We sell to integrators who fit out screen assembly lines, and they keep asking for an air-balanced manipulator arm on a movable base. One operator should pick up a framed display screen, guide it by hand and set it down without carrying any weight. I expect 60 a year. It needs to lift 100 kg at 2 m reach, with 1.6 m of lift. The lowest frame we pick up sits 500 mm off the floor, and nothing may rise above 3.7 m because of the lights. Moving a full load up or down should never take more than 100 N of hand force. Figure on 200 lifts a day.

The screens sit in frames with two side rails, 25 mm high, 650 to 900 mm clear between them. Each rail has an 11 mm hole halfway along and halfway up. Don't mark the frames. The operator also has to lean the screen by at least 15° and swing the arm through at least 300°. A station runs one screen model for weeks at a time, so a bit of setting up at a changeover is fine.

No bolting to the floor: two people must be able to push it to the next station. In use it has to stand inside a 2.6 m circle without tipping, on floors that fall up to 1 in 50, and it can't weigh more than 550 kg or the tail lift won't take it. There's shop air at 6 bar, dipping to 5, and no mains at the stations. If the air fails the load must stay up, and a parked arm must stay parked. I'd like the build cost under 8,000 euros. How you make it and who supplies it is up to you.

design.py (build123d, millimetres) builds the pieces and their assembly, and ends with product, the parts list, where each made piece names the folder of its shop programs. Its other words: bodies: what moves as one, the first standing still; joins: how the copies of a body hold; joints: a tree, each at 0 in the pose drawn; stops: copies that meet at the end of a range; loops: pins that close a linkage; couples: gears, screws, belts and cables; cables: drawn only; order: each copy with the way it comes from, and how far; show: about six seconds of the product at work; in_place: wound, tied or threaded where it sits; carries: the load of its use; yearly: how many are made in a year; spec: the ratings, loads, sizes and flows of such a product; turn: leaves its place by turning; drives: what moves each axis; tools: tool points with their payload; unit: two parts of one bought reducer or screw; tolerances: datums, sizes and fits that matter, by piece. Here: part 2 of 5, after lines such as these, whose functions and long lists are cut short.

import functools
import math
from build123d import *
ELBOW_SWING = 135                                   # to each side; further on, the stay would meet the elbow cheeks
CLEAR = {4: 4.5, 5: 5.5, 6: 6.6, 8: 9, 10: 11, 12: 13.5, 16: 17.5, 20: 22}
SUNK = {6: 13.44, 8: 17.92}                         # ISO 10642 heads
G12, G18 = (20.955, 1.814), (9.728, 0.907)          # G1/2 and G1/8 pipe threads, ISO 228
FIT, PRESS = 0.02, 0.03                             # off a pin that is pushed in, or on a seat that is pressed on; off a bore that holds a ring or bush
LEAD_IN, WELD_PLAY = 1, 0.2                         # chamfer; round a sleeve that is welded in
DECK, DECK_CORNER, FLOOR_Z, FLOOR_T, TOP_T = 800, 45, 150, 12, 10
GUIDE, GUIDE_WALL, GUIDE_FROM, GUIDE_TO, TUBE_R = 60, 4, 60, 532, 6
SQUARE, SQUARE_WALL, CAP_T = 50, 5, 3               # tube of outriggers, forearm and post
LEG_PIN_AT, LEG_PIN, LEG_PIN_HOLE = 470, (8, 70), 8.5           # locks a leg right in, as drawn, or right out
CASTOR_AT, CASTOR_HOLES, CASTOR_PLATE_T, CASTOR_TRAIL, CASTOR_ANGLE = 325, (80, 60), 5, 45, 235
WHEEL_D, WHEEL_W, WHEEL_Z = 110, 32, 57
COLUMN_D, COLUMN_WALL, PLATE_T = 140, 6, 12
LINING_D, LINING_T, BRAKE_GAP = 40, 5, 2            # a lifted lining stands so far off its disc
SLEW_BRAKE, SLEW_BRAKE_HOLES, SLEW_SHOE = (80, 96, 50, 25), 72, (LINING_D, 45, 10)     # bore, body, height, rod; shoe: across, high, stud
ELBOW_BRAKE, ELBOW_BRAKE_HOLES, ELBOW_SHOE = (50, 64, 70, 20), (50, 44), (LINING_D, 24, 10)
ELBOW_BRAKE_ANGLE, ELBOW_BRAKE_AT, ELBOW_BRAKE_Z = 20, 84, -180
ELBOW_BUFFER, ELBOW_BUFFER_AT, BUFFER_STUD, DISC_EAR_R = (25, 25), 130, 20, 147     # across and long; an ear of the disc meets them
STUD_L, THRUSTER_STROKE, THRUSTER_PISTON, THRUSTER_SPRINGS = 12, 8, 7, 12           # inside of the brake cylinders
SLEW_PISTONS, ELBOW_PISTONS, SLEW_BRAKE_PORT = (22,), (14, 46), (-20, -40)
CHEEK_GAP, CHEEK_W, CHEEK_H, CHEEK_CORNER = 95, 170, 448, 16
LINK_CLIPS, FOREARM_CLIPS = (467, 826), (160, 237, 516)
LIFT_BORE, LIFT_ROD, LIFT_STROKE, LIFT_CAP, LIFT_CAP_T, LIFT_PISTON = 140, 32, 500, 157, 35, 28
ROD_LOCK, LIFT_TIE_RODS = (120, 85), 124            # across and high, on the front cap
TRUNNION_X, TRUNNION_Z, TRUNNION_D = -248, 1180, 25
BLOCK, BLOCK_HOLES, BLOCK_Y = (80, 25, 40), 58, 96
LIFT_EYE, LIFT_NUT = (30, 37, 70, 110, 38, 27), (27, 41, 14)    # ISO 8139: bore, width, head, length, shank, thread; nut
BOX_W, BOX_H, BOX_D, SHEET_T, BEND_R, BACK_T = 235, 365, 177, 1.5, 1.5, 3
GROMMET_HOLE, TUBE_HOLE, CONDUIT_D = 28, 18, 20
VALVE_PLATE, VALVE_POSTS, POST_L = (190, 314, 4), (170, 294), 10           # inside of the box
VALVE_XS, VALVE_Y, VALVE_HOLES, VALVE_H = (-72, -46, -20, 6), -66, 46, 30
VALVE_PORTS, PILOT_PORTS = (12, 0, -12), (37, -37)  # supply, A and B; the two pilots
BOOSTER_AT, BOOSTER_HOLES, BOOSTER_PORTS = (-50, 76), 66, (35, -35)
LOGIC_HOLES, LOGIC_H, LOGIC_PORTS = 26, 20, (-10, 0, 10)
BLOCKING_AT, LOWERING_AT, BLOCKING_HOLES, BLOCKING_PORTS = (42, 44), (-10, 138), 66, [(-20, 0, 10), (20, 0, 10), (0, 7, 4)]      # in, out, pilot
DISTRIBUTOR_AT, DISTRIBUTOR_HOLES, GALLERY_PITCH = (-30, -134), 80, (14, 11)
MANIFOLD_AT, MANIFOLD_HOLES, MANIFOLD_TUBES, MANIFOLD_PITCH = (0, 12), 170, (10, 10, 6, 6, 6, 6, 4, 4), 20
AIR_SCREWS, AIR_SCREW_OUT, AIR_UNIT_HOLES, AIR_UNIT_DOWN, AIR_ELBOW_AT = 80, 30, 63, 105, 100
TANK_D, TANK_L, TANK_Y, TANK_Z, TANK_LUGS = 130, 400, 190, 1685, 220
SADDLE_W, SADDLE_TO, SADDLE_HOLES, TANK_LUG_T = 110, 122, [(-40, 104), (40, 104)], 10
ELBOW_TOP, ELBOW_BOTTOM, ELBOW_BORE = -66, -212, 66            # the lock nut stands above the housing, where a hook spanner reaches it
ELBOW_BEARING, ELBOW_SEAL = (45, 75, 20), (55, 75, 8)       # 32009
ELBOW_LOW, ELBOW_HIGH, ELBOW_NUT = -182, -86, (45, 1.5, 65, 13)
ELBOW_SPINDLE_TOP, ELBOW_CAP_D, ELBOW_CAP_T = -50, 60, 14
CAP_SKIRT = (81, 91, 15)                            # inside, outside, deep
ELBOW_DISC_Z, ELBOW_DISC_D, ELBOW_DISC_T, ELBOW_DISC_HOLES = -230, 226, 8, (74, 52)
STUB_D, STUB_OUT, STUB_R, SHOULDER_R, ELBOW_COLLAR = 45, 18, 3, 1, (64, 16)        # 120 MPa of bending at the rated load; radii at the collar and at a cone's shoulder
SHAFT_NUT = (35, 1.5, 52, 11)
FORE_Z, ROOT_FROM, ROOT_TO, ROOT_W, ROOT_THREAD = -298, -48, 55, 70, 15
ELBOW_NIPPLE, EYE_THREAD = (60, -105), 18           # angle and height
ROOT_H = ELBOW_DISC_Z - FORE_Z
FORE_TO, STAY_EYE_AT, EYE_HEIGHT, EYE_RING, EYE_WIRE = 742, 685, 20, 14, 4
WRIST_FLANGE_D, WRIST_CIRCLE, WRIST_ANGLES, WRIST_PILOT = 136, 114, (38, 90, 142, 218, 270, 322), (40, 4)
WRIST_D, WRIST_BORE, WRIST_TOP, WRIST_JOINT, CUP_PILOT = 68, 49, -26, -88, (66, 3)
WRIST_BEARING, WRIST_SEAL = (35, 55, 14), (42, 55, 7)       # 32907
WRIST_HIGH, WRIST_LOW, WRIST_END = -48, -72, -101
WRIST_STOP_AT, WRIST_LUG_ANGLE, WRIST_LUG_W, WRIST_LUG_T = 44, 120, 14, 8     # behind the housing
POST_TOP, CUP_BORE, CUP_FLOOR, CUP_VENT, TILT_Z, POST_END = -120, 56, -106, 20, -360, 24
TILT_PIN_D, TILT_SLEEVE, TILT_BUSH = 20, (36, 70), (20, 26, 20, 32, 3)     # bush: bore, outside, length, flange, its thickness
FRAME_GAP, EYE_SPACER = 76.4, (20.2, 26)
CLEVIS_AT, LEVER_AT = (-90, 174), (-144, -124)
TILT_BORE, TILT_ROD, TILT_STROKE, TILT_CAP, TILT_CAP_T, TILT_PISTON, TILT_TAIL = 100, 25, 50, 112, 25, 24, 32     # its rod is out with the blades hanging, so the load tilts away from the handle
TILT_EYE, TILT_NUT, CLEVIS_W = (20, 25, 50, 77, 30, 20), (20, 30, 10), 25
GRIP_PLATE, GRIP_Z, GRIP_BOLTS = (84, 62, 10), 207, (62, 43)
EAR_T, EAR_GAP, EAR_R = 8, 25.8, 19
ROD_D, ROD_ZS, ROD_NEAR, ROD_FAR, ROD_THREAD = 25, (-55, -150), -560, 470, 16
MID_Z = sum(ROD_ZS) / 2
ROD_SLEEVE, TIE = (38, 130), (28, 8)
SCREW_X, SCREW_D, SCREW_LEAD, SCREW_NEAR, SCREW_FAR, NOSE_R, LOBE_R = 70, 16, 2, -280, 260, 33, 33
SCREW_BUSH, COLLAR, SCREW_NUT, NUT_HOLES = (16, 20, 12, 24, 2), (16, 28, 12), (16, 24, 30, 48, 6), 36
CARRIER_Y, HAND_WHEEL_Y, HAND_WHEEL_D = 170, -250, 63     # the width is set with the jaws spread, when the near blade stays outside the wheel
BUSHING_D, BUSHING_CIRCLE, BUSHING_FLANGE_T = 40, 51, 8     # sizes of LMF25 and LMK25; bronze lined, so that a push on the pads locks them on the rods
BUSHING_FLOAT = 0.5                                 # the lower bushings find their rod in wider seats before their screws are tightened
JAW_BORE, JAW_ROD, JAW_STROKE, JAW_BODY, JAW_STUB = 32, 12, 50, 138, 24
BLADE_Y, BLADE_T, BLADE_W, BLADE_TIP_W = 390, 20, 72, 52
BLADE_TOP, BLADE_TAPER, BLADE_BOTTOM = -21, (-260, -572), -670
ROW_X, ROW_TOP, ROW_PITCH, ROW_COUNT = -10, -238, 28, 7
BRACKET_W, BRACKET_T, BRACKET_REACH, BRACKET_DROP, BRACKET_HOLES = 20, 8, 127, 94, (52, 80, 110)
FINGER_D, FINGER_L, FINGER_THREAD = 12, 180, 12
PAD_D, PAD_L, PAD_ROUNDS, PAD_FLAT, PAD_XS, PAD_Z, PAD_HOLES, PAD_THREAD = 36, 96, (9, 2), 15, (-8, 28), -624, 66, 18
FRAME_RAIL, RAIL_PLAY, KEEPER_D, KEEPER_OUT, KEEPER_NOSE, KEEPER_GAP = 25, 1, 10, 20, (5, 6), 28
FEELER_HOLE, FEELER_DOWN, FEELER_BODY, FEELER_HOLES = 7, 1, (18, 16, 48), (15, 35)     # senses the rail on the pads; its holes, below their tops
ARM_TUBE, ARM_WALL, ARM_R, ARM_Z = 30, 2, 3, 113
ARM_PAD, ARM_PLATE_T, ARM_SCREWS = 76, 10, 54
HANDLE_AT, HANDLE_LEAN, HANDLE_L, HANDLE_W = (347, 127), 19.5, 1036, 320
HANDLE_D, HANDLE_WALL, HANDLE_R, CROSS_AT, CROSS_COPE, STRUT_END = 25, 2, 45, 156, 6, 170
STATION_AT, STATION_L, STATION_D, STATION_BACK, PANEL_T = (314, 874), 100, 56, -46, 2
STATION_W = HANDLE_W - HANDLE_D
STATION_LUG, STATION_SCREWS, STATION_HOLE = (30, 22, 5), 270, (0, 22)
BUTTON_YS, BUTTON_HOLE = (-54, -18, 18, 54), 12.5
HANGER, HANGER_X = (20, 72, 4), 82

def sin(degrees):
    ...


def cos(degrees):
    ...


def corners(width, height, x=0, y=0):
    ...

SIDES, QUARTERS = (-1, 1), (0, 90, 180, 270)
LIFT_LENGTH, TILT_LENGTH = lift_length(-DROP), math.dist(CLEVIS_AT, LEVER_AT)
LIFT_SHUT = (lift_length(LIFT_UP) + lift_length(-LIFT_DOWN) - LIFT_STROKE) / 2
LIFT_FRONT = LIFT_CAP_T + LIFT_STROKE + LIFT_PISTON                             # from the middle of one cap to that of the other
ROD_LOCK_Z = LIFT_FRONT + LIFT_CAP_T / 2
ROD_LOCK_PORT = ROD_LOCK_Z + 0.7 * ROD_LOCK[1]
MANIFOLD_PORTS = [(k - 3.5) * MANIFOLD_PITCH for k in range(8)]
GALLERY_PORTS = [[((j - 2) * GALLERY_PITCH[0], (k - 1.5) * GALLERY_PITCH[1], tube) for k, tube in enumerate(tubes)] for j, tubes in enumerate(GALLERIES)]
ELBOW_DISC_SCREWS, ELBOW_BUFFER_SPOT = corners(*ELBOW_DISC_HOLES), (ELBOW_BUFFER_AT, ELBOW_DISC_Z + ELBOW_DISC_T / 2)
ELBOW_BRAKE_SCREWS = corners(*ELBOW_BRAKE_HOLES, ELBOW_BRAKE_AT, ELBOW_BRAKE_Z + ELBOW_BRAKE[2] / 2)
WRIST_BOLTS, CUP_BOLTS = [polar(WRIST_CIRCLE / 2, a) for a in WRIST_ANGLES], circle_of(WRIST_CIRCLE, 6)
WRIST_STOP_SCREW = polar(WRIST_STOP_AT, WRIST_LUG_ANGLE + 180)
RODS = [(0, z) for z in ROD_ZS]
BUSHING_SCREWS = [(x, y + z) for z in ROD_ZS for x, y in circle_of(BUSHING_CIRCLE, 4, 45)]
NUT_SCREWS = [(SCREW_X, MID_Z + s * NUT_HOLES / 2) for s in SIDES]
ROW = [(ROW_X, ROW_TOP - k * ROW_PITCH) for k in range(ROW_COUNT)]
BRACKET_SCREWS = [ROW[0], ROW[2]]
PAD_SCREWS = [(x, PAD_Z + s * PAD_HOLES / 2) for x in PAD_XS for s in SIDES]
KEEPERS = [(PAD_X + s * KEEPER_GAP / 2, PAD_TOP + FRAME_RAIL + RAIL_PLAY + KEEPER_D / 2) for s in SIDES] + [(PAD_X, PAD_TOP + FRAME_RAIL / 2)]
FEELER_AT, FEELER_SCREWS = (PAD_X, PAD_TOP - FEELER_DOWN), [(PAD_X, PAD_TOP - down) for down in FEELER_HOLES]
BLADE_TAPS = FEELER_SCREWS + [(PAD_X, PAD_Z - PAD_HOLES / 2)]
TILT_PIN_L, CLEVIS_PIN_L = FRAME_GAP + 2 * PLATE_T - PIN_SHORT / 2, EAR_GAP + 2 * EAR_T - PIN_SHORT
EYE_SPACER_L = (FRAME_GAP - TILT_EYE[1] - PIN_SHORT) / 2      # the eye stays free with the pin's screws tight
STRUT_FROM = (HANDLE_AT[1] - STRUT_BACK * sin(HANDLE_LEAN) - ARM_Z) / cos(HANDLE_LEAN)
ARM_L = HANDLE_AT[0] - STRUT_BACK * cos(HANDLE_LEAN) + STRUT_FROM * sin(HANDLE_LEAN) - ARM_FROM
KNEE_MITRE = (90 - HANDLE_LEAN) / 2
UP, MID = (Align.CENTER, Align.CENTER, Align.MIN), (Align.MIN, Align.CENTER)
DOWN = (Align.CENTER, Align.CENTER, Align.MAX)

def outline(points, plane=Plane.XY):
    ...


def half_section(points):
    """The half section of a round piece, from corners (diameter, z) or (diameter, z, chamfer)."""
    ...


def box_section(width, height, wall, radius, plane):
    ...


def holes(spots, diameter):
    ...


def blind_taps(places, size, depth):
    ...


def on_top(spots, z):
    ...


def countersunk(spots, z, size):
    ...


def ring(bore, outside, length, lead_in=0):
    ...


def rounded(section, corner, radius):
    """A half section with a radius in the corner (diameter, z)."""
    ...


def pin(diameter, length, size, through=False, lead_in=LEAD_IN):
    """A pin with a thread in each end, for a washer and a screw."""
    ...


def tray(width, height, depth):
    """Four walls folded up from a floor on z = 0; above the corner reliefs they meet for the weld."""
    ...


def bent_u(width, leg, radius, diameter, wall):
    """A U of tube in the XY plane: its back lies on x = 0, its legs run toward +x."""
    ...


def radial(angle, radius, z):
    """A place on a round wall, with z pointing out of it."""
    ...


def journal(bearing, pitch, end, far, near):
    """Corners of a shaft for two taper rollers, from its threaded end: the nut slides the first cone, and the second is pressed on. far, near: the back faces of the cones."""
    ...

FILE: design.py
def make_elbow_housing():
    seat = ELBOW_BEARING[1] - PRESS
    with BuildPart() as piece:
        revolve(half_section([(seat, ELBOW_BOTTOM, LEAD_IN), (CHEEK_GAP, ELBOW_BOTTOM, 2), (CHEEK_GAP, ELBOW_TOP, 2), (seat, ELBOW_TOP, LEAD_IN),
                              (seat, ELBOW_HIGH), (ELBOW_BORE, ELBOW_HIGH), (ELBOW_BORE, ELBOW_LOW), (seat, ELBOW_LOW)]), Axis.Z)
        with Locations(radial(ELBOW_NIPPLE[0], CHEEK_GAP / 2, ELBOW_NIPPLE[1])):
            Hole(6 / 2, CHEEK_GAP / 4)  # grease nipple
    return piece.part


def make_elbow_spindle():
    """Of bar that is bought hardened and tempered. Its collar lies on the forearm's root, and centres the brake disc"""
    low, high, end = ELBOW_LOW - ELBOW_BEARING[2], ELBOW_HIGH + ELBOW_BEARING[2], FORE_Z - STUB_OUT
    stub, root, collar, top = STUB_D - FIT, STUB_D - 1.5 * ELBOW_NUT[1], ELBOW_COLLAR[0], ELBOW_DISC_Z + ELBOW_COLLAR[1]
    with BuildPart() as piece:
        section = half_section([*journal(ELBOW_BEARING, ELBOW_NUT[1], ELBOW_SPINDLE_TOP, high, low), (ELBOW_SEAL[0], low, LEAD_IN), (ELBOW_SEAL[0], top), (collar, top, LEAD_IN), (collar, ELBOW_DISC_Z, 0.5),
                                (stub, ELBOW_DISC_Z), (stub, FORE_Z + 3), (root, FORE_Z + 3), (root, FORE_Z - 1), (stub, FORE_Z - 1), (stub, end, 1.5), (0, end)])
        revolve(rounded(rounded(section, (stub, ELBOW_DISC_Z), STUB_R), (ELBOW_BEARING[0], low), SHOULDER_R), Axis.Z)
        blind_taps([(0, 0, ELBOW_SPINDLE_TOP)], 8, EYE_THREAD)
    return piece.part


def make_elbow_cap():
    """Turns with the spindle; its skirt covers the lock nut, and shuts the housing with a narrow gap."""
    inside, rim, deep = CAP_SKIRT
    with BuildPart() as piece:
        revolve(half_section([(CLEAR[8], 0), (inside, 0), (inside, -deep, 0.5), (rim, -deep, 0.5), (rim, 5, LEAD_IN), (ELBOW_CAP_D, 5), (ELBOW_CAP_D, 9, 0.5), (22, 9),
                              (22, ELBOW_CAP_T, 0.5), (CLEAR[8], ELBOW_CAP_T)]), Axis.Z)
    return piece.part


def make_elbow_disc():
    """Each flank of its ear lands flat on one of the buffers."""
    spread = 180 - ELBOW_SWING
    apex = (PLATE_T / 2 + ELBOW_BUFFER[1]) / sin(spread)
    with BuildPart() as piece:
        with BuildSketch():
            with Locations(Rot(0, 0, ELBOW_BRAKE_ANGLE + 180)):
                add(outline([(apex, 0), *[(apex + ELBOW_DISC_D * cos(spread), s * ELBOW_DISC_D * sin(spread)) for s in SIDES]]))
            Circle(DISC_EAR_R, mode=Mode.INTERSECT)
            Circle(ELBOW_DISC_D / 2)
        extrude(amount=ELBOW_DISC_T)
        Hole((ELBOW_COLLAR[0] + 0.4) / 2)
        countersunk(ELBOW_DISC_SCREWS, ELBOW_DISC_T, 8)
    return piece.part


def make_elbow_brake_bracket():
    """Carries the brake cylinder; its leg reaches down past the disc's rim, and carries the buffers."""
    wall, foot, top = CHEEK_GAP / 2, ELBOW_DISC_Z + ELBOW_DISC_T + 10, ELBOW_BRAKE_Z + ELBOW_BRAKE[2]
    (x, z), leg = ELBOW_BUFFER_SPOT, ELBOW_BUFFER[0] / 2 + 1.5
    with BuildPart() as piece:
        with BuildSketch() as side:
            add(outline([(wall, foot), (x - leg, foot), (x - leg, z - leg), (x + leg, z - leg), (x + leg, foot), (ELBOW_BRAKE_AT + ELBOW_BRAKE[1] / 2 + 2, top), (wall, top)]))
            fillet(side.vertices().filter_by_position(Axis.X, wall + 1, x + leg), 4)
        extrude(amount=PLATE_T)
        holes(ELBOW_BRAKE_SCREWS, CLEAR[6])
        holes([ELBOW_BUFFER_SPOT], CLEAR[8])
    return piece.part


def make_forearm_root():
    with BuildPart() as piece:
        with Locations(((ROOT_FROM + ROOT_TO) / 2, 0)):
            Box(ROOT_TO - ROOT_FROM, ROOT_W, ROOT_H, align=UP)
        with Locations((0, 0, ROOT_H)):
            CounterSinkHole(STUB_D / 2, STUB_D / 2 + STUB_R, counter_sink_angle=90)
        blind_taps(on_top(ELBOW_DISC_SCREWS, ROOT_H), 8, ROOT_THREAD)
    return piece.part


def make_forearm_tube():
    with BuildPart() as piece:
        extrude(box_section(SQUARE, SQUARE, SQUARE_WALL, TUBE_R, Plane.YZ.offset(ROOT_TO)), FORE_TO - ROOT_TO)
        with Locations((STAY_EYE_AT, 0, SQUARE / 2)):
            Hole(CLEAR[8] / 2, 2 * SQUARE_WALL)
        with Locations(*[(x, 0, -SQUARE / 2) for x in FOREARM_CLIPS]):
            Hole(4 / 2, 2 * SQUARE_WALL)
    return piece.part


# ---------------------------------------------------------------- wrist
def make_forearm_flange():
    with BuildPart() as piece:
        Cylinder(WRIST_FLANGE_D / 2, PLATE_T, align=UP)
        Hole((WRIST_PILOT[0] + 0.4) / 2)
        holes(WRIST_BOLTS, CLEAR[8])
    return piece.part


def make_wrist_shaft():
    high, low, pilot = WRIST_HIGH + WRIST_BEARING[2], WRIST_LOW - WRIST_BEARING[2], WRIST_PILOT[1] - PLATE_T
    with BuildPart() as piece:
        revolve(half_section([*journal(WRIST_BEARING, SHAFT_NUT[1], WRIST_END, low, high), (WRIST_SEAL[0], high, 0.5), (WRIST_SEAL[0], -2 * PLATE_T), (WRIST_FLANGE_D, -2 * PLATE_T, 0.5),
                              (WRIST_FLANGE_D, -PLATE_T, 0.5), (WRIST_PILOT[0], -PLATE_T), (WRIST_PILOT[0], pilot, LEAD_IN), (0, pilot)]), Axis.Z)
        holes(WRIST_BOLTS, CLEAR[8])
        holes([WRIST_STOP_SCREW], 8)
    return piece.part


def make_wrist_housing():
    seat, pilot = WRIST_BEARING[1] - PRESS, WRIST_JOINT - CUP_PILOT[1]
    with BuildPart() as piece:
        revolve(half_section([(seat, pilot, 0.5), (CUP_PILOT[0] - 0.1, pilot, 0.5), (CUP_PILOT[0] - 0.1, WRIST_JOINT), (WRIST_FLANGE_D, WRIST_JOINT, 0.5), (WRIST_FLANGE_D, WRIST_JOINT + PLATE_T, 0.5),
                              (WRIST_D, WRIST_JOINT + PLATE_T), (WRIST_D, WRIST_TOP, LEAD_IN), (seat, WRIST_TOP, 0.5), (seat, WRIST_HIGH), (WRIST_BORE, WRIST_HIGH), (WRIST_BORE, WRIST_LOW), (seat, WRIST_LOW)]), Axis.Z)
        holes(CUP_BOLTS, CLEAR[8])
    return piece.part


def make_wrist_stop_lug():
    """Welded to the housing's neck and flange."""
    with BuildPart() as piece:
        Box(WRIST_LUG_W, WRIST_TOP - WRIST_JOINT - PLATE_T, WRIST_LUG_T, align=Align.MIN)
    return piece.part


def make_post_cup():
    """Welded on the post; it covers the nut of the wrist shaft."""
    recess = WRIST_JOINT - CUP_PILOT[1] - 0.5
    with BuildPart() as piece:
        revolve(half_section([(CUP_VENT, POST_TOP), (WRIST_D + 4, POST_TOP, 0.5), (WRIST_D + 4, WRIST_JOINT - PLATE_T), (WRIST_FLANGE_D, WRIST_JOINT - PLATE_T, 0.5), (WRIST_FLANGE_D, WRIST_JOINT, 0.5),
                              (CUP_PILOT[0], WRIST_JOINT, 0.5), (CUP_PILOT[0], recess), (CUP_BORE, recess), (CUP_BORE, CUP_FLOOR), (CUP_VENT, CUP_FLOOR)]), Axis.Z)
        holes(CUP_BOLTS, CLEAR[8])
    return piece.part


def make_post():
    """Lies along x from the tilt pin."""
    with BuildPart() as piece:
        extrude(box_section(SQUARE, SQUARE, SQUARE_WALL, TUBE_R, Plane.YZ.offset(-POST_END)), POST_END + POST_TOP - TILT_Z)
        Hole((TILT_SLEEVE[0] + WELD_PLAY) / 2)
    return piece.part


def make_tilt_sleeve():
    return ring(TILT_BUSH[1] - PRESS, *TILT_SLEEVE, 0.5)


def make_tilt_pin():
    return pin(TILT_PIN_D - 2 * FIT, TILT_PIN_L, 8)


def make_clevis_pin():
    return pin(TILT_PIN_D - 2 * FIT, CLEVIS_PIN_L, 8, through=True)


def make_eye_spacer():
    return ring(*EYE_SPACER, EYE_SPACER_L, 0.5)


def make_grip_plate():
    """Two of them grip the post, and set the height of the tilt cylinder."""
    with BuildPart() as piece:
        with BuildSketch():
            RectangleRounded(*GRIP_PLATE[:2], 3)
        extrude(amount=GRIP_PLATE[2])
        holes(corners(*GRIP_BOLTS), CLEAR[8])
    return piece.part


def make_clevis_ear():
    back, (x, z) = -SQUARE / 2 - GRIP_PLATE[2], CLEVIS_AT
    with BuildPart() as piece:
        with BuildSketch():
            with Locations(CLEVIS_AT):
                Circle(EAR_R)
            add(outline([(x + EAR_R * cos(290), z + EAR_R * sin(290)), (back, GRIP_Z - 26), (back, GRIP_Z + 26), (x + EAR_R * cos(140), z + EAR_R * sin(140))]))
        extrude(amount=EAR_T)
        holes([CLEVIS_AT], TILT_PIN_D)
    return piece.part


# ---------------------------------------------------------------- clamp
def wrapped(circles):
    """The outline of a belt round circles (x, y, radius), which are listed anticlockwise."""
    with BuildSketch() as sketch:
        tangents = []
        for (x0, y0, r0), (x1, y1, r1) in zip(circles, circles[1:] + circles[:1]):
            angle = math.degrees(math.atan2(y1 - y0, x1 - x0) - math.acos((r0 - r1) / math.hypot(x1 - x0, y1 - y0)))
            tangents += [(x0 + r0 * cos(angle), y0 + r0 * sin(angle)), (x1 + r1 * cos(angle), y1 + r1 * sin(angle))]
        add(outline(tangents))
        for x, y, r in circles:
            with Locations((x, y)):
                Circle(r)
    return sketch.sketch


def nose():
    """The round nose of frame plates and carriers, about the width screw."""
    with BuildSketch() as sketch:
        with Locations((SCREW_X, MID_Z)):
            Circle(NOSE_R)
            Rectangle(SCREW_X, 2 * NOSE_R, align=(Align.MAX, Align.CENTER))
    return sketch.sketch


def make_frame_plate():
    with BuildPart() as piece:
        with BuildSketch():
            add(wrapped([(0, 0, 24), (0, ROD_ZS[0], LOBE_R)]))
            with Locations((0, MID_Z)):
                SlotCenterToCenter(ROD_ZS[0] - ROD_ZS[1], 2 * LOBE_R, rotation=90)
            add(wrapped([(0, MID_Z, NOSE_R), (*LEVER_AT, 20)]))
            add(nose())
        extrude(amount=PLATE_T)
        holes([(0, 0), LEVER_AT], TILT_PIN_D)
        holes([(SCREW_X, MID_Z)], SCREW_BUSH[1] - PRESS)
        holes(RODS, ROD_SLEEVE[0] + WELD_PLAY)
    return piece.part


def make_rod_sleeve():
    """Welded through both frame plates; a set screw holds the guide rod in it."""
    with BuildPart() as piece:
        add(ring(ROD_D, *ROD_SLEEVE, 0.5))
        with Locations(radial(0, ROD_SLEEVE[0] / 2, ROD_SLEEVE[1] / 2)):
            Hole(6 / 2, ROD_SLEEVE[0] / 2)
    return piece.part


def make_guide_rod():
    with BuildPart() as piece:
        Cylinder(ROD_D / 2, ROD_FAR - ROD_NEAR, align=UP)
        blind_taps([Pos(0, 0, ROD_FAR - ROD_NEAR), Rot(180, 0, 0)], 8, ROD_THREAD)
    return piece.part


def make_tie_bar():
    with BuildPart() as piece:
        with BuildSketch():
            with Locations((0, MID_Z)):
                SlotCenterToCenter(ROD_ZS[0] - ROD_ZS[1], TIE[0], rotation=90)
        extrude(amount=TIE[1])
        holes(RODS, CLEAR[8])
    return piece.part


def make_carrier():
    with BuildPart() as piece:
        with BuildSketch():
            with Locations((0, MID_Z)):
                SlotCenterToCenter(ROD_ZS[0] - ROD_ZS[1], 2 * LOBE_R, rotation=90)
            add(nose())
        extrude(amount=PLATE_T)
        holes(RODS[:1], BUSHING_D)
        holes(RODS[1:], BUSHING_D + BUSHING_FLOAT)
        holes([(0, MID_Z), (SCREW_X, MID_Z)], JAW_STUB + 0.5)
        holes(BUSHING_SCREWS + NUT_SCREWS, 5)
    return piece.part


def make_jaw_blade():
    """All its holes go through, so that one piece serves both sides."""
    front, back, tip = BLADE_W / 2, -BLADE_W / 2, BLADE_W / 2 - BLADE_TIP_W
    with BuildPart() as piece:
        with BuildSketch() as side:
            add(outline([(back, BLADE_TOP), (back, BLADE_TAPER[0]), (tip, BLADE_TAPER[1]), (tip, BLADE_BOTTOM), (front, BLADE_BOTTOM), (front, BLADE_TOP)]))
            fillet(side.vertices().group_by(Axis.Y)[0] + side.vertices().group_by(Axis.Y)[-1], 3)
        extrude(amount=BLADE_T)
        holes(RODS[:1], BUSHING_D)
        holes(RODS[1:], BUSHING_D + BUSHING_FLOAT)
        holes([(0, MID_Z)], CLEAR[6])
        holes(BUSHING_SCREWS, 5)
        holes(ROW, 6)
        holes(PAD_SCREWS, CLEAR[5])
        holes(KEEPERS, KEEPER_D)
        holes([FEELER_AT], FEELER_HOLE)
        holes(BLADE_TAPS, 4)
    return piece.part


def make_keeper_pin():
    """Pressed through the blade."""
    across, long, (tip, cone) = KEEPER_D + PRESS, BLADE_T + KEEPER_OUT, KEEPER_NOSE
    with BuildPart() as piece:
        revolve(half_section([(0, 0), (across, 0, 0.5), (across, long - cone), (tip, long), (0, long)]), Axis.Z)
    return piece.part


def make_side_bracket():
    x, top = ROW_X - BRACKET_W / 2, ROW_TOP + BRACKET_W / 2 + 4
    with BuildPart() as piece:
        with BuildSketch() as side:
            add(outline([(x, top), (x, top - BRACKET_DROP), (x + BRACKET_W, top - BRACKET_DROP), (x + BRACKET_W, top - BRACKET_W), (BRACKET_REACH, top - BRACKET_W), (BRACKET_REACH, top)]))
            fillet(side.vertices(), 3)
        extrude(amount=BRACKET_T)
        holes(BRACKET_SCREWS + [(at, ROW_TOP + 4) for at in BRACKET_HOLES], CLEAR[6])
    return piece.part


def make_locating_finger():
    with BuildPart() as piece:
        Cylinder(FINGER_D / 2, FINGER_L, align=DOWN)
        blind_taps([(0, 0, 0)], 6, FINGER_THREAD)
    return piece.part


def make_jaw_pad():
    """The spreading jaws push the pads under the screen's frame, which then rests on their flat tops; the round end leads them in."""
    with BuildPart() as piece:
        Cylinder(PAD_D / 2, PAD_L)
        for end, radius in zip((0, -1), PAD_ROUNDS):
            fillet(piece.edges().filter_by(GeomType.CIRCLE).sort_by(Axis.Z)[end], radius)
        split(bisect_by=Plane.YZ.offset(PAD_FLAT), keep=Keep.BOTTOM)
        blind_taps([radial(0, PAD_FLAT, s * PAD_HOLES / 2) for s in SIDES], 5, PAD_THREAD)
    return piece.part


# ---------------------------------------------------------------- handle
def arm_flange(thickness, hole):
    with BuildPart() as piece:
        with BuildSketch():
            RectangleRounded(ARM_PAD, ARM_PAD, 4)
        extrude(amount=thickness)
        holes(corners(ARM_SCREWS, ARM_SCREWS), hole)
    return piece.part


def make_post_pad():
    return arm_flange(PLATE_T, 8)


def make_arm_plate():
    return arm_flange(ARM_PLATE_T, CLEAR[8])


def mitred_tube(length):
    """Square at x = 0, mitred at the knee, where its top is the long side."""
    with BuildPart() as piece:
        extrude(box_section(ARM_TUBE, ARM_TUBE, ARM_WALL, ARM_R, Plane.YZ), length + ARM_TUBE)
        split(bisect_by=Plane((length, 0, 0), z_dir=(cos(KNEE_MITRE), 0, -sin(KNEE_MITRE))), keep=Keep.BOTTOM)
    return piece.part


def make_handle_arm():
    return mitred_tube(ARM_L)


def make_handle_strut():
    return mitred_tube(STRUT_END - STRUT_FROM)


def make_handle_bow():
    """Two of them, butt welded, make the loop."""
    return bent_u(HANDLE_W, HANDLE_L / 2, HANDLE_R, HANDLE_D, HANDLE_WALL)


def make_handle_cross_bar():
    with BuildPart() as piece:
        with BuildSketch(Plane.YZ):
            Circle(HANDLE_D / 2)
            Circle(HANDLE_D / 2 - HANDLE_WALL, mode=Mode.SUBTRACT)
        extrude(amount=STATION_W / 2 + CROSS_COPE, both=True)
        holes([(s * HANDLE_W / 2, 0) for s in SIDES], HANDLE_D + WELD_PLAY)
    return piece.part


def make_conduit_hanger():
    with BuildPart() as piece:
        Box(*HANGER, align=(Align.CENTER, Align.MAX, Align.MIN))
        holes([(0, HANGER[0] / 2 - HANGER[1])], 4)
    return piece.part


def make_station_tray():
    with BuildPart() as piece:
        add(tray(STATION_L, STATION_W, STATION_D))
        with Locations(Pos(0, *STATION_HOLE) * Rot(0, 90, 0)):
            Hole(GROMMET_HOLE / 2)
    return piece.part


def make_station_lug():
    with BuildPart() as piece:
        Box(*STATION_LUG, align=UP)
        Hole(5 / 2)
    return piece.part


def make_station_panel():
    with BuildPart() as piece:
        with BuildSketch():
            RectangleRounded(STATION_L, STATION_W - 2, 3)
        extrude(amount=PANEL_T)
        holes([(0, y) for y in BUTTON_YS], BUTTON_HOLE)
        holes([(0, s * STATION_SCREWS / 2) for s in SIDES], CLEAR[5])
    return piece.part


# ---------------------------------------------------------------- bought: screws, nuts, washers, bearings
def hexagon(across, height, z=0):
    with BuildSketch(Plane.XY.offset(z)) as sketch:
        RegularPolygon(across / 2, 6, major_radius=False)
    extrude(sketch.sketch, height)


def key_socket(across, top, depth):
    with BuildSketch(Plane.XY.offset(top)) as sketch:
        RegularPolygon(across / 2, 6, major_radius=False)
    extrude(sketch.sketch, -depth, mode=Mode.SUBTRACT)


@functools.cache
def cap_screw(size, length):
    head, key = {4: (7, 3), 5: (8.5, 4), 6: (10, 5), 8: (13, 6), 10: (16, 8), 12: (18, 10), 16: (24, 14)}[size]
    with BuildPart() as piece:
        revolve(half_section([(0, -length), (size, -length, 0.6), (size, 0), (head, 0), (head, size, size / 10), (0, size)]), Axis.Z)
        key_socket(key, size, 0.55 * size)
    return piece.part


@functools.cache
def button_screw(size, length):
    head, high, key = {4: (7.6, 2.2, 2.5), 5: (9.5, 2.75, 3), 8: (14, 4.4, 5), 10: (17.5, 5.5, 6)}[size]
    with BuildPart() as piece:
        revolve(half_section([(0, -length), (size, -length, 0.6), (size, 0), (head, 0), (head, 0.15 * high), (0.9 * head, 0.4 * high), (0.7 * head, 0.75 * high), (1.25 * key, high), (0, high)]), Axis.Z)
        key_socket(key, high, 0.6 * high)
    return piece.part


@functools.cache
def sunk_screw(size, length):
    with BuildPart() as piece:
        revolve(half_section([(0, -length), (size, -length, 0.6), (size, (size - SUNK[size]) / 2), (SUNK[size], 0), (0, 0)]), Axis.Z)
        key_socket(size / 2 + 1, 0, 0.4 * size)
    return piece.part


@functools.cache
def set_screw(size, length):
    with BuildPart() as piece:
        revolve(half_section([(0, -length), (size, -length, 0.6), (size, 0), (0, 0)]), Axis.Z)
        key_socket(size / 2, 0, 0.4 * length)
    return piece.part


@functools.cache
def nut(size, across, height):
    with BuildPart() as piece:
        hexagon(across, height)
        revolve(half_section([(size, 0), (across, 0), (1.2 * across, 0.06 * across), (1.2 * across, height - 0.06 * across), (across, height), (size, height)]), Axis.Z, mode=Mode.INTERSECT)
    return piece.part


def locking_nut():
    """M8 with a nylon ring, ISO 7040."""
    with BuildPart() as piece:
        add(nut(8, 13, 6.8))
        revolve(half_section([(8, 6.8), (12.2, 6.8), (10.4, 9.2), (8, 9.2)]), Axis.Z)
    return piece.part


def shaft_nut(size, _, outside, height):
    """Its thread has the major diameter of the spindle's, which is turned under size so that the cone passes over it."""
    with BuildPart() as piece:
        revolve(half_section([(size - FIT, 0), (outside, 0, 3), (outside, height, 1.5), (size - FIT, height)]), Axis.Z)
        with PolarLocations(outside / 2, 4):
            Box(5, 6, height, align=UP, mode=Mode.SUBTRACT)
    return piece.part


def taper_cup(bore, outside, width):
    """z = 0 is the face that lies on the housing's shoulder."""
    wall = outside - bore
    with BuildPart() as piece:
        revolve(half_section([(bore + 0.6 * wall, 0), (outside, 0, 0.5), (outside, 0.8 * width), (bore + 0.85 * wall, 0.8 * width)]), Axis.Z)
    return piece.part


def taper_cone(bore, outside, width):
    """With its rollers; its back face lies on z = width."""
    wall = outside - bore
    with BuildPart() as piece:
        revolve(half_section([(bore, 0.08 * width), (bore + 0.625 * wall - 0.1, 0.08 * width), (bore + 0.85 * wall - 0.1, 0.8 * width), (bore + 0.6 * wall, 0.9 * width), (bore + 0.6 * wall, width), (bore, width, SHOULDER_R)]), Axis.Z)
    return piece.part


def spherical_outer_ring(bore, outside, width):
    with BuildPart() as piece:
        add(ring(bore, outside, width, 0.3))
        with Locations((0, 0, width / 2)):
            Sphere(0.4 * outside + 0.1, mode=Mode.SUBTRACT)
    return piece.part


def spherical_inner_ring(bore, outside, width):
    """With its rollers and seals."""
    with BuildPart() as piece:
        add(ring(bore, outside, width))
        with Locations((0, 0, width / 2)):
            Sphere(0.4 * outside, mode=Mode.INTERSECT)
    return piece.part


def lip_seal(bore, outside, width):
    with BuildPart() as piece:
        revolve(half_section([(bore + 2, width), (outside, width), (outside, 0), (outside - 3, 0), (outside - 3, width - 1.5), (bore + 4, width - 1.5), (bore + 3, 1), (bore, 1), (bore, 2)]), Axis.Z)
    return piece.part


def flanged_bush(bore, outside, length, flange, thick):
    """Its flange stands on z = 0."""
    with BuildPart() as piece:
        revolve(half_section([(bore, thick - length), (outside, thick - length, 0.5), (outside, 0), (flange, 0), (flange, thick), (bore, thick)]), Axis.Z)
    return piece.part


def make_grease_nipple():
    with BuildPart() as piece:
        revolve(half_section([(0, -6), (6, -6), (6, 0), (6, 3), (4.5, 5), (6.5, 8), (4, 11), (0, 11)]), Axis.Z)
        hexagon(7, 3)
    return piece.part


def make_locking_pin():
    """Its knob stands on z = 0."""
    across, long = LEG_PIN
    with BuildPart() as piece:
        revolve(half_section([(0, -long), (across, -long, 1.5), (across, 0), (14, 0), (11, 6), (20, 10), (20, 14, 1.5), (0, 14)]), Axis.Z)
    return piece.part


def make_brake_lining():
    with BuildPart() as piece:
        Cylinder(LINING_D / 2, LINING_T, align=UP)
    return piece.part


def elbow_buffer(stud):
    """Its base stands on z = 0. One has a stud, which goes through the bracket into the thread of the other."""
    with BuildPart() as piece:
        Cylinder(ELBOW_BUFFER[0] / 2, ELBOW_BUFFER[1], align=UP)
        if stud:
            Cylinder(8 / 2, BUFFER_STUD, align=DOWN)
        else:
            Hole(8 / 2, BUFFER_STUD - PLATE_T + 2)
    return piece.part


def grommet(bore, groove):
    """For a wall from z = 0 to its thickness."""
    lip = round(1.12 * groove)
    with BuildPart() as piece:
        revolve(half_section([(bore, -2.5), (lip, -2.5, 0.8), (lip, 0), (groove, 0), (groove, SHEET_T), (lip, SHEET_T), (lip, SHEET_T + 2.5, 0.8), (bore, SHEET_T + 2.5)]), Axis.Z)
    return piece.part


def fittings(tube, *places):
    """Push-in fittings, each standing along the z of its place."""
    with Locations(*places):
        Cylinder(tube / 2 + 2.5, 10, align=UP)
    with Locations(*[place * Pos(0, 0, 10) for place in places]):
        Hole(tube / 2 + 0.1, 7)


def passage(diameter, *points):
    """Drilled from point to point inside a bought part."""
    for a, b in zip(points, points[1:]):
        with Locations(Plane((Vector(a) + Vector(b)) / 2, z_dir=Vector(b) - Vector(a))):
            Cylinder(diameter / 2, math.dist(a, b) + diameter + 1, mode=Mode.SUBTRACT)


def facing(x, y, z, way):
    return Plane((x, y, z), z_dir=way).location


# ---------------------------------------------------------------- bought: castors and feet
def make_castor_plate():
    with BuildPart() as piece:
        with BuildSketch():
            RectangleRounded(CASTOR_HOLES[0] + 22, CASTOR_HOLES[1] + 22, 8)
        extrude(amount=-CASTOR_PLATE_T)
        Cylinder(33, 14, align=DOWN)
        holes(corners(*CASTOR_HOLES), CLEAR[8])
        with Locations((0, 0, -14)):
            Hole(8.05, 10)
    return piece.part


def make_castor_fork():
    """With axle and brake pedal; the wheel trails toward +x."""
    axle = WHEEL_Z - FLOOR_Z
    with BuildPart() as piece:
        with Locations((0, 0, -14.05)):
            Cylinder(36, 9, align=DOWN)
        with Locations((0, 0, -5)):
            Cylinder(8, 10, align=DOWN)
        for s in SIDES:
            side = Plane.XZ.offset(s * (WHEEL_W / 2 + 3))
            extrude(outline([(-28, -20), (-22, -48), (CASTOR_TRAIL - 12, axle - 10), (CASTOR_TRAIL + 8, axle - 14), (CASTOR_TRAIL + 16, axle), (28, -20)], side), 2, both=True)
        extrude(outline([(24, -31), (24, -34), (84, -35), (104, -50), (106, -47), (86, -32)], Plane.XZ), WHEEL_W / 2 + 5, both=True)
        with Locations((CASTOR_TRAIL, 0, axle)):
            Cylinder(6, WHEEL_W + 12, rotation=(90, 0, 0))
            with Locations(*[(0, s * (WHEEL_W / 2 + 8), 0) for s in SIDES]):
                Cylinder(9, 6, rotation=(90, 0, 0))
    return piece.part


def make_castor_wheel():
    half = WHEEL_W / 2
    side = [(12.1, half + 0.8), (34, half + 0.8), (38, half - 7), (70, half - 7), (74, half), (WHEEL_D - 10, half), (WHEEL_D, half - 6)]
    with BuildPart() as piece:
        revolve(half_section(side + [(d, -z) for d, z in reversed(side)]), Axis.Z)
    return piece.part


def make_foot_pad():
    with BuildPart() as piece:
        revolve(half_section([(0, 0), (100, 0), (100, 5), (84, 13), (44, 24), (18, 24), (18, 10), (0, 10)]), Axis.Z)
    return piece.part


def make_foot_stem():
    with BuildPart() as piece:
        revolve(half_section([(0, 10), (18, 10), (18, 24), (20, 24), (20, 206, 1.5), (0, 206)]), Axis.Z)
        hexagon(30, 20, 24)
    return piece.part

# ---------------------------------------------------------------- bought: cylinders
def make_lift_barrel():
    """A tie-rod cylinder with trunnions on the rear cap, and a rod lock on the front one; z = 0 is their axis. Rod thread and ports are those of ISO 15552."""
    with BuildPart() as piece:
        with BuildSketch(Plane.XY.offset(-LIFT_CAP_T / 2), Plane.XY.offset(LIFT_FRONT - LIFT_CAP_T / 2)):
            RectangleRounded(LIFT_CAP, LIFT_CAP, 14)
        extrude(amount=LIFT_CAP_T)
        with BuildSketch(Plane.XY.offset(ROD_LOCK_Z)):
            RectangleRounded(ROD_LOCK[0], ROD_LOCK[0], 30)
        extrude(amount=ROD_LOCK[1])
        Cylinder(LIFT_BORE / 2 + 4, LIFT_FRONT, align=UP)
        with Locations((0, 0, ROD_LOCK_Z)):
            Cylinder(30, ROD_LOCK[1] + 10, align=UP)
        with Locations(*on_top(corners(LIFT_TIE_RODS, LIFT_TIE_RODS), -LIFT_CAP_T / 2 - 6)):
            Cylinder(6, LIFT_FRONT + LIFT_CAP_T + 12, align=UP)
        Cylinder(17, 2 * BLOCK_Y - BLOCK[1] - 0.4, rotation=(90, 0, 0))
        Cylinder(TRUNNION_D / 2, 2 * BLOCK_Y + BLOCK[1], rotation=(90, 0, 0))
        with Locations((0, 0, LIFT_CAP_T / 2)):
            Cylinder(LIFT_BORE / 2, LIFT_STROKE + LIFT_PISTON, align=UP, mode=Mode.SUBTRACT)
            Cylinder(LIFT_ROD / 2 + 0.03, LIFT_SHUT, align=UP, mode=Mode.SUBTRACT)
        with Locations(*[facing(-LIFT_CAP / 2, 0, z, (-1, 0, 0)) for z in (0, LIFT_FRONT)]):
            Hole(G12[0] / 2, 16)  # G1/2 ports
        with Locations(facing(-ROD_LOCK[0] / 2, 0, ROD_LOCK_PORT, (-1, 0, 0))):
            Hole(G18[0] / 2, 10)  # lifts the lock
        for z, inward in ((LIFT_FRONT, -1), (0, 1)):
            passage(10, (10 - LIFT_CAP / 2, 0, z), (-40, 0, z))
            passage(12, (-40, 0, z), (-40, 0, z + inward * LIFT_CAP_T / 2))
    return piece.part


def piston_rod(bore, rod, piston, shoulder, bottom, thread, tip):
    """z = 0 is the pin of its eye."""
    with BuildPart() as piece:
        revolve(half_section([(0, bottom), (bore - 0.1, bottom), (bore - 0.1, bottom + piston), (rod, bottom + piston), (rod, shoulder), (thread, shoulder), (thread, tip, 1.5), (0, tip)]), Axis.Z)
    return piece.part


def make_lift_rod():
    shoulder = -LIFT_EYE[3] - LIFT_NUT[2] - 2
    return piston_rod(LIFT_BORE, LIFT_ROD, LIFT_PISTON, shoulder, LIFT_CAP_T / 2 - LIFT_SHUT, LIFT_EYE[5], shoulder + 54)


def rod_eye(bore, width, head, length, shank, thread):
    """Its pin runs along y."""
    with BuildPart() as piece:
        Cylinder(head / 2, 0.7 * width, rotation=(90, 0, 0))
        Cylinder(0.62 * bore, width, rotation=(90, 0, 0))
        revolve(half_section([(0, -length), (shank, -length), (shank, -0.65 * head), (0.65 * width, -0.4 * head), (0, -0.4 * head)]), Axis.Z)
        Cylinder(bore / 2, width, rotation=(90, 0, 0), mode=Mode.SUBTRACT)
        with Locations((0, 0, -length)):
            Hole(thread / 2, 0.42 * length)
    return piece.part


def make_trunnion_block():
    length, width, height = BLOCK
    with BuildPart() as piece:
        Box(length, width, height / 2, align=DOWN)
        Cylinder(height / 2 - 0.5, width, rotation=(90, 0, 0))
        revolve(half_section([(0, 15), (12, 15), (12, 28), (6, 30), (7, 38), (0, 40)]), Axis.Z)  # greaser
        Cylinder(TRUNNION_D / 2 + 0.03, width, rotation=(90, 0, 0), mode=Mode.SUBTRACT)
        holes([(s * BLOCK_HOLES / 2, 0) for s in SIDES], CLEAR[10])
    return piece.part


def make_hose_burst_valve():
    """Screws into the cylinder's port along z; its hose leaves toward +x, and a gauge port on the cylinder's side of its poppet toward +y."""
    with BuildPart() as piece:
        Cylinder(G12[0] / 2, 12, align=DOWN)
        hexagon(27, 8)
        with Locations((0, 0, 8)):
            Cylinder(16, 34, align=UP)
        fittings(10, facing(14, 0, 28, (1, 0, 0)))
        fittings(4, facing(0, 14, 14, (0, 1, 0)))
        passage(10, (0, 0, -12), (0, 0, 28))
        passage(8, (0, 0, 28), (16, 0, 28))
    return piece.part


def make_quick_exhaust_valve():
    """Screws into the rod lock along z; its tube leaves toward +x, and its silencer stands toward -x."""
    with BuildPart() as piece:
        Cylinder(G18[0] / 2, 8, align=DOWN)
        Box(24, 28, 84, align=UP)
        with Locations(facing(-12, 0, 60, (-1, 0, 0))):
            Cylinder(13, 28, align=UP)
            Cylinder(6, 46, align=UP)
        fittings(4, facing(12, 0, 76, (1, 0, 0)))
    return piece.part


def make_silencer():
    with BuildPart() as piece:
        revolve(half_section([(0, -12), (G12[0], -12), (G12[0], 0), (20, 6), (16, 12), (0, 12)]), Axis.Z)
        hexagon(24, 6)
        Hole(8 / 2)
    return piece.part


def make_tilt_barrel():
    """z = 0 is the pin of its rear eye, and the rod leaves toward +z."""
    inner, front = TILT_TAIL + TILT_CAP_T, TILT_TAIL + TILT_CAP_T + TILT_STROKE + TILT_PISTON
    with BuildPart() as piece:
        with BuildSketch(Plane.XY.offset(TILT_TAIL - 10)):
            RectangleRounded(TILT_CAP, TILT_CAP, 10)
        extrude(amount=TILT_CAP_T + 10)
        with BuildSketch(Plane.XY.offset(front)):
            RectangleRounded(TILT_CAP, TILT_CAP, 10)
        extrude(amount=TILT_CAP_T)
        with Locations((0, 0, inner)):
            Cylinder(TILT_BORE / 2 + 4, front - inner, align=UP)
            Cylinder(22, front - inner + TILT_CAP_T + 4, align=UP)
            with GridLocations(84, 84, 2, 2):
                Cylinder(9.5, front - inner, align=UP)
            Cylinder(TILT_BORE / 2, front - inner, align=UP, mode=Mode.SUBTRACT)
            Cylinder(TILT_ROD / 2 + 0.03, 200, align=UP, mode=Mode.SUBTRACT)
        Cylinder(18, CLEVIS_W, rotation=(90, 0, 0))
        extrude(outline([(-18, 0), (18, 0), (26, TILT_TAIL), (-26, TILT_TAIL)], Plane.XZ), CLEVIS_W / 2, both=True)
        Cylinder(TILT_PIN_D / 2, CLEVIS_W, rotation=(90, 0, 0), mode=Mode.SUBTRACT)
        with Locations(*[facing(18, -TILT_CAP / 2, z, (0, -1, 0)) for z in TILT_PORTS]):
            Cylinder(10, 8, align=UP)
        fittings(6, *[facing(18, -TILT_CAP / 2 - 8, z, (0, -1, 0)) for z in TILT_PORTS])
    return piece.part


def make_tilt_rod():
    shoulder = -TILT_EYE[3] - TILT_NUT[2] - 2
    return piston_rod(TILT_BORE, TILT_ROD, TILT_PISTON, shoulder, TILT_TAIL + TILT_CAP_T + TILT_STROKE - TILT_LENGTH, TILT_EYE[5], shoulder + 40)


def make_jaw_barrel():
    """Its threaded stub goes through the carrier, whose outer face is z = 0."""
    with BuildPart() as piece:
        revolve(half_section([(0, -26), (JAW_STUB, -26, 1.5), (JAW_STUB, 0), (38, 0), (38, 26), (34, 26), (34, JAW_BODY - 26), (38, JAW_BODY - 26), (38, JAW_BODY, 2), (JAW_STUB, JAW_BODY), (JAW_STUB, JAW_BODY + 12),
                              (JAW_ROD + 0.06, JAW_BODY + 12), (JAW_ROD + 0.06, JAW_BODY - 26), (JAW_BORE, JAW_BODY - 26), (JAW_BORE, JAW_BODY - 46 - JAW_STROKE), (0, JAW_BODY - 46 - JAW_STROKE)]), Axis.Z)
        fittings(4, *[facing(-18, 0, z, (-1, 0, 0)) for z in JAW_PORTS])
    return piece.part


def make_jaw_rod():
    end = BLADE_Y - CARRIER_Y - PLATE_T
    with BuildPart() as piece:
        revolve(half_section([(0, JAW_BODY - 46), (JAW_BORE - 0.1, JAW_BODY - 46), (JAW_BORE - 0.1, JAW_BODY - 26), (JAW_ROD, JAW_BODY - 26), (JAW_ROD, end), (6, end), (6, end - 14), (0, end - 14)]), Axis.Z)
    return piece.part


def brake_body(bore, side, height, rod, pistons):
    """A spring-applied thruster; its rod leaves downward from z = 0. Air lifts each piston against the disc springs above it, which are not drawn"""
    with BuildPart() as piece:
        with BuildSketch():
            RectangleRounded(side, side, side / 10)
        extrude(amount=height)
        with Locations(*[(0, 0, z - THRUSTER_STROKE) for z in pistons]):
            Cylinder(bore / 2, THRUSTER_STROKE + THRUSTER_PISTON + THRUSTER_SPRINGS, align=UP, mode=Mode.SUBTRACT)
        Hole(rod / 2 + 0.03, pistons[-1])
    return piece.part


def make_slew_brake_body():
    """A gallery leads from the fitting in its top, past the springs' room, to the underside of the piston."""
    floor, (x, y), height = SLEW_PISTONS[0] - THRUSTER_STROKE + 2, SLEW_BRAKE_PORT, SLEW_BRAKE[2]
    with BuildPart() as piece:
        add(brake_body(*SLEW_BRAKE, SLEW_PISTONS))
        with Locations(*on_top(corners(SLEW_BRAKE_HOLES, SLEW_BRAKE_HOLES), height)):
            CounterBoreHole(CLEAR[6] / 2, 5.5, 10)
        fittings(6, Pos(x, y, height))
        passage(3, (x, y, height + 2), (x, y, floor), (x, y * 0.7, floor))
    return piece.part


def make_elbow_brake_body():
    with BuildPart() as piece:
        add(brake_body(*ELBOW_BRAKE, ELBOW_PISTONS))
        with Locations(*[facing(x, ELBOW_BRAKE[1] / 2, z, (0, 1, 0)) for x, z in corners(*ELBOW_BRAKE_HOLES, 0, ELBOW_BRAKE[2] / 2)]):
            Hole(6 / 2, 10)
        fittings(4, *[facing(-10, -ELBOW_BRAKE[1] / 2, z, (0, -1, 0)) for z in BRAKE_PORTS])
    return piece.part


def brake_rod(bore, rod, pistons, out, stud):
    with BuildPart() as piece:
        revolve(half_section([(stud, -out), (rod, -out), (rod, pistons[-1] + THRUSTER_PISTON), (0, pistons[-1] + THRUSTER_PISTON), (0, STUD_L + 3 - out), (stud, STUD_L + 3 - out)]), Axis.Z)
        with Locations(*[(0, 0, z) for z in pistons]):
            Cylinder(bore / 2 - 0.05, THRUSTER_PISTON, align=UP)
    return piece.part


# ---------------------------------------------------------------- bought: air supply and valves
def make_air_tank():
    half = TANK_L / 2
    with BuildPart() as piece:
        Cylinder(TANK_D / 2, TANK_L)
        fillet(piece.edges().filter_by(GeomType.CIRCLE), 28)
        with Locations(*[(0, 0, s * (half - 36)) for s in SIDES]):
            Cylinder(TANK_D / 2 + 1.5, 6)  # weld seams
        with Locations(*[(0, SADDLE_HOLES[0][1] - 12 - TANK_Y, s * TANK_LUGS / 2) for s in SIDES]):
            Box(SADDLE_W, 70, TANK_LUG_T, align=(Align.CENTER, Align.MIN, Align.MIN))
        holes([(x, y - TANK_Y) for x, y in SADDLE_HOLES], CLEAR[8])
        hexagon(19, 10, half)  # relief valve
        with Locations((0, -22, -half)):
            Cylinder(6, 10, align=DOWN)  # drain
        fittings(10, *[facing(x, 0, -half, (0, 0, -1)) for x in TANK_PORTS])
        with BuildSketch(Plane.XZ) as room:
            RectangleRounded(TANK_D - 5, TANK_L - 5, 25.5)
            split(bisect_by=Plane.YZ)
        revolve(room.sketch, Axis.Z, mode=Mode.SUBTRACT)
        for x in TANK_PORTS:
            passage(8, (x, 0, -half), (x, 0, 1 - half))
    return piece.part


def air_unit_ports():
    """The inlet looks back, and the outlet up."""
    return facing(-AIR_ELBOW_AT, -38, 25, (0, 0, -1)), facing(AIR_ELBOW_AT, -33, 30, (0, 1, 0))


def make_air_unit():
    """Filter, regulator and mist separator. z = 0 is its back, and y = 0 the screws of its wall brackets."""
    with BuildPart() as piece:
        with Locations((0, -38, 30)):
            with GridLocations(AIR_UNIT_HOLES, 0, 3, 1):
                Box(53, 54, 53)
            Box(3 * AIR_UNIT_HOLES - 20, 36, 36)
        with Locations(*[(s * AIR_UNIT_HOLES / 2, -20, 0) for s in SIDES]):
            Box(14, 56, 4, align=UP)
            with Locations((0, -18, 0)):
                Box(9, 20, 20, align=UP)
        with Locations(Pos(0, -64, 30) * Rot(90, 0, 0)):
            Cylinder(20, 50, align=UP)  # knob
        with Locations((0, -38, 56)):
            Cylinder(20, 16, align=UP)  # gauge
        holes([(s * AIR_UNIT_HOLES / 2, 0) for s in SIDES], CLEAR[5])
        with Locations((0, -38, 30)):
            Cylinder(9, 2 * AIR_ELBOW_AT + 18, rotation=(0, 90, 0))  # elbows
        fittings(10, *air_unit_ports())
    return piece.part


def make_filter_bowl():
    with BuildPart() as piece:
        revolve(half_section([(42, 0), (48, 0), (48, 78, 5), (14, 78), (14, 90, 1), (0, 90), (0, 74), (42, 74, 4)]), Axis.Z)
    return piece.part


def make_regulator():
    """Panel mounted from z = 0; its setting screw stands outside."""
    with BuildPart() as piece:
        revolve(half_section([(0, -50), (40, -50), (40, -22), (26, 0), (12, 0), (12, 10), (7, 10), (7, 20, 1), (0, 20)]), Axis.Z)
        with Locations((0, 0, -50)):
            Box(42, 42, 36, align=DOWN)
        fittings(6, *[facing(-21, s * 10, -68, (-1, 0, 0)) for s in SIDES])
    return piece.part


def valve_block(width, length, height, screws, ports):
    """ports: x, y and the size of the tube."""
    with BuildPart() as piece:
        with BuildSketch():
            RectangleRounded(width, length, 2)
        extrude(amount=height)
        holes(screws, CLEAR[4])
        for x, y, tube in ports:
            fittings(tube, Pos(x, y, height))
    return piece.part


def pilot_valve(tube, pilots):
    """tube: of ports A and B; pilots: where the pilot ports lie."""
    screws, (supply, a, b) = [(0, s * VALVE_HOLES / 2) for s in SIDES], VALVE_PORTS
    with BuildPart() as piece:
        add(valve_block(22, 60, VALVE_H, screws, [(0, supply, 6), (0, a, tube[0]), (0, b, tube[1])]))
        for y in pilots:
            with Locations((0, y)):
                Box(18, 14, LOGIC_H, align=UP)
            fittings(4, Pos(0, y, LOGIC_H))
    return piece.part


def logic_valve(ports=LOGIC_PORTS):
    return valve_block(32, 36, LOGIC_H, [(0, s * LOGIC_HOLES / 2) for s in SIDES], [(x, 0, 4) for x in ports])


def make_blocking_valve():
    return valve_block(BLOCKING_HOLES + 10, 26, LOGIC_H, [(s * BLOCKING_HOLES / 2, 0) for s in SIDES], BLOCKING_PORTS)


def make_lowering_valve():
    with BuildPart() as piece:
        add(make_blocking_valve())
        with Locations((0, -7, LOGIC_H)):
            Cylinder(4, 14, align=UP)  # metering screw
    return piece.part


def make_distributor():
    return valve_block(DISTRIBUTOR_HOLES + 8, 46, LOGIC_H, [(s * DISTRIBUTOR_HOLES / 2, 0) for s in SIDES], [port for gallery in GALLERY_PORTS for port in gallery])


def make_feeler_valve():
    """Lies on the blade's inner face, y = 0, with z = 0 at the pads' tops. Its lever goes through the blade, and rises between the pads, where the frame's rail presses it down."""
    (wide, deep, high), reach = FEELER_BODY, BLADE_T + 7
    with BuildPart() as piece:
        with Locations((0, -deep / 2, 6)):
            Box(wide, deep, high, align=DOWN)
        extrude(outline([(-1, -3), (reach, -3), (reach, -1), (reach - 4, 1.5), (BLADE_T + 1, 1.5), (BLADE_T + 1, -1), (-1, -1)], Plane.YZ), 1.5, both=True)
        with Locations(*[facing(0, -deep, -down, (0, -1, 0)) for down in FEELER_HOLES]):
            CounterBoreHole(CLEAR[4] / 2, 4, 4, deep)
        fittings(4, *[Pos(x, -deep / 2, 6) for x in FEELER_PORTS])
    return piece.part


def make_manifold():
    return valve_block(MANIFOLD_HOLES + 12, 20, LOGIC_H, [(s * MANIFOLD_HOLES / 2, 0) for s in SIDES], [(x, 0, tube) for x, tube in zip(MANIFOLD_PORTS, MANIFOLD_TUBES)])


def make_balance_regulator():
    with BuildPart() as piece:
        Box(BOOSTER_HOLES + 12, 24, 3, align=UP)
        Box(52, 90, LOGIC_H, align=UP)
        Cylinder(25, VALVE_H, align=UP)
        holes([(s * BOOSTER_HOLES / 2, 0) for s in SIDES], CLEAR[4])
        fittings(6, Pos(0, 0, VALVE_H))
        fittings(10, *[Pos(0, y, LOGIC_H) for y in BOOSTER_PORTS])
    return piece.part


def make_standoff():
    with BuildPart() as piece:
        hexagon(8, POST_L)
        Cylinder(5 / 2, 8, align=DOWN)
        with Locations((0, 0, POST_L)):
            Hole(5 / 2, 8)
    return piece.part


def make_push_button():
    """A 3/2 valve behind the panel, whose back is z = 0: supply and outlet toward -x, exhaust toward +x."""
    with BuildPart() as piece:
        Box(16, 18, 34, align=DOWN)
        revolve(half_section([(0, 0), (12, 0), (12, 9), (9, 9), (9, 14, 1.5), (0, 14)]), Axis.Z)
        fittings(4, *[facing(-2, 0, z, (-1, 0, 0)) for z in BUTTON_PORTS], facing(2, 0, BUTTON_PORTS[1], (1, 0, 0)))
    return piece.part


def make_lock_housing():
    with BuildPart() as piece:
        revolve(half_section([(12.1, -16), (19, -16), (19, 0), (32, 0), (32, 2), (26, 7), (12.1, 7)]), Axis.Z)
    return piece.part


def make_lock_plug():
    with BuildPart() as piece:
        revolve(half_section([(5, -17), (12, -17), (12, 8), (0, 8), (0, -7), (5, -7)]), Axis.Z)
        with Locations((0, 0, 8)):
            Box(2, 20, 20, align=UP)  # key
    return piece.part


def make_lock_cam():
    """Cranked, so that its tip lies behind the box's front."""
    with BuildPart() as piece:
        extrude(outline([(-8, -17), (18, -17), (27, -SHEET_T - 0.5), (44, -SHEET_T - 0.5), (44, -SHEET_T - 2.5), (28.2, -SHEET_T - 2.5), (19.2, -19), (-8, -19)], Plane.XZ), 8, both=True)
        Hole(CLEAR[5] / 2)
    return piece.part
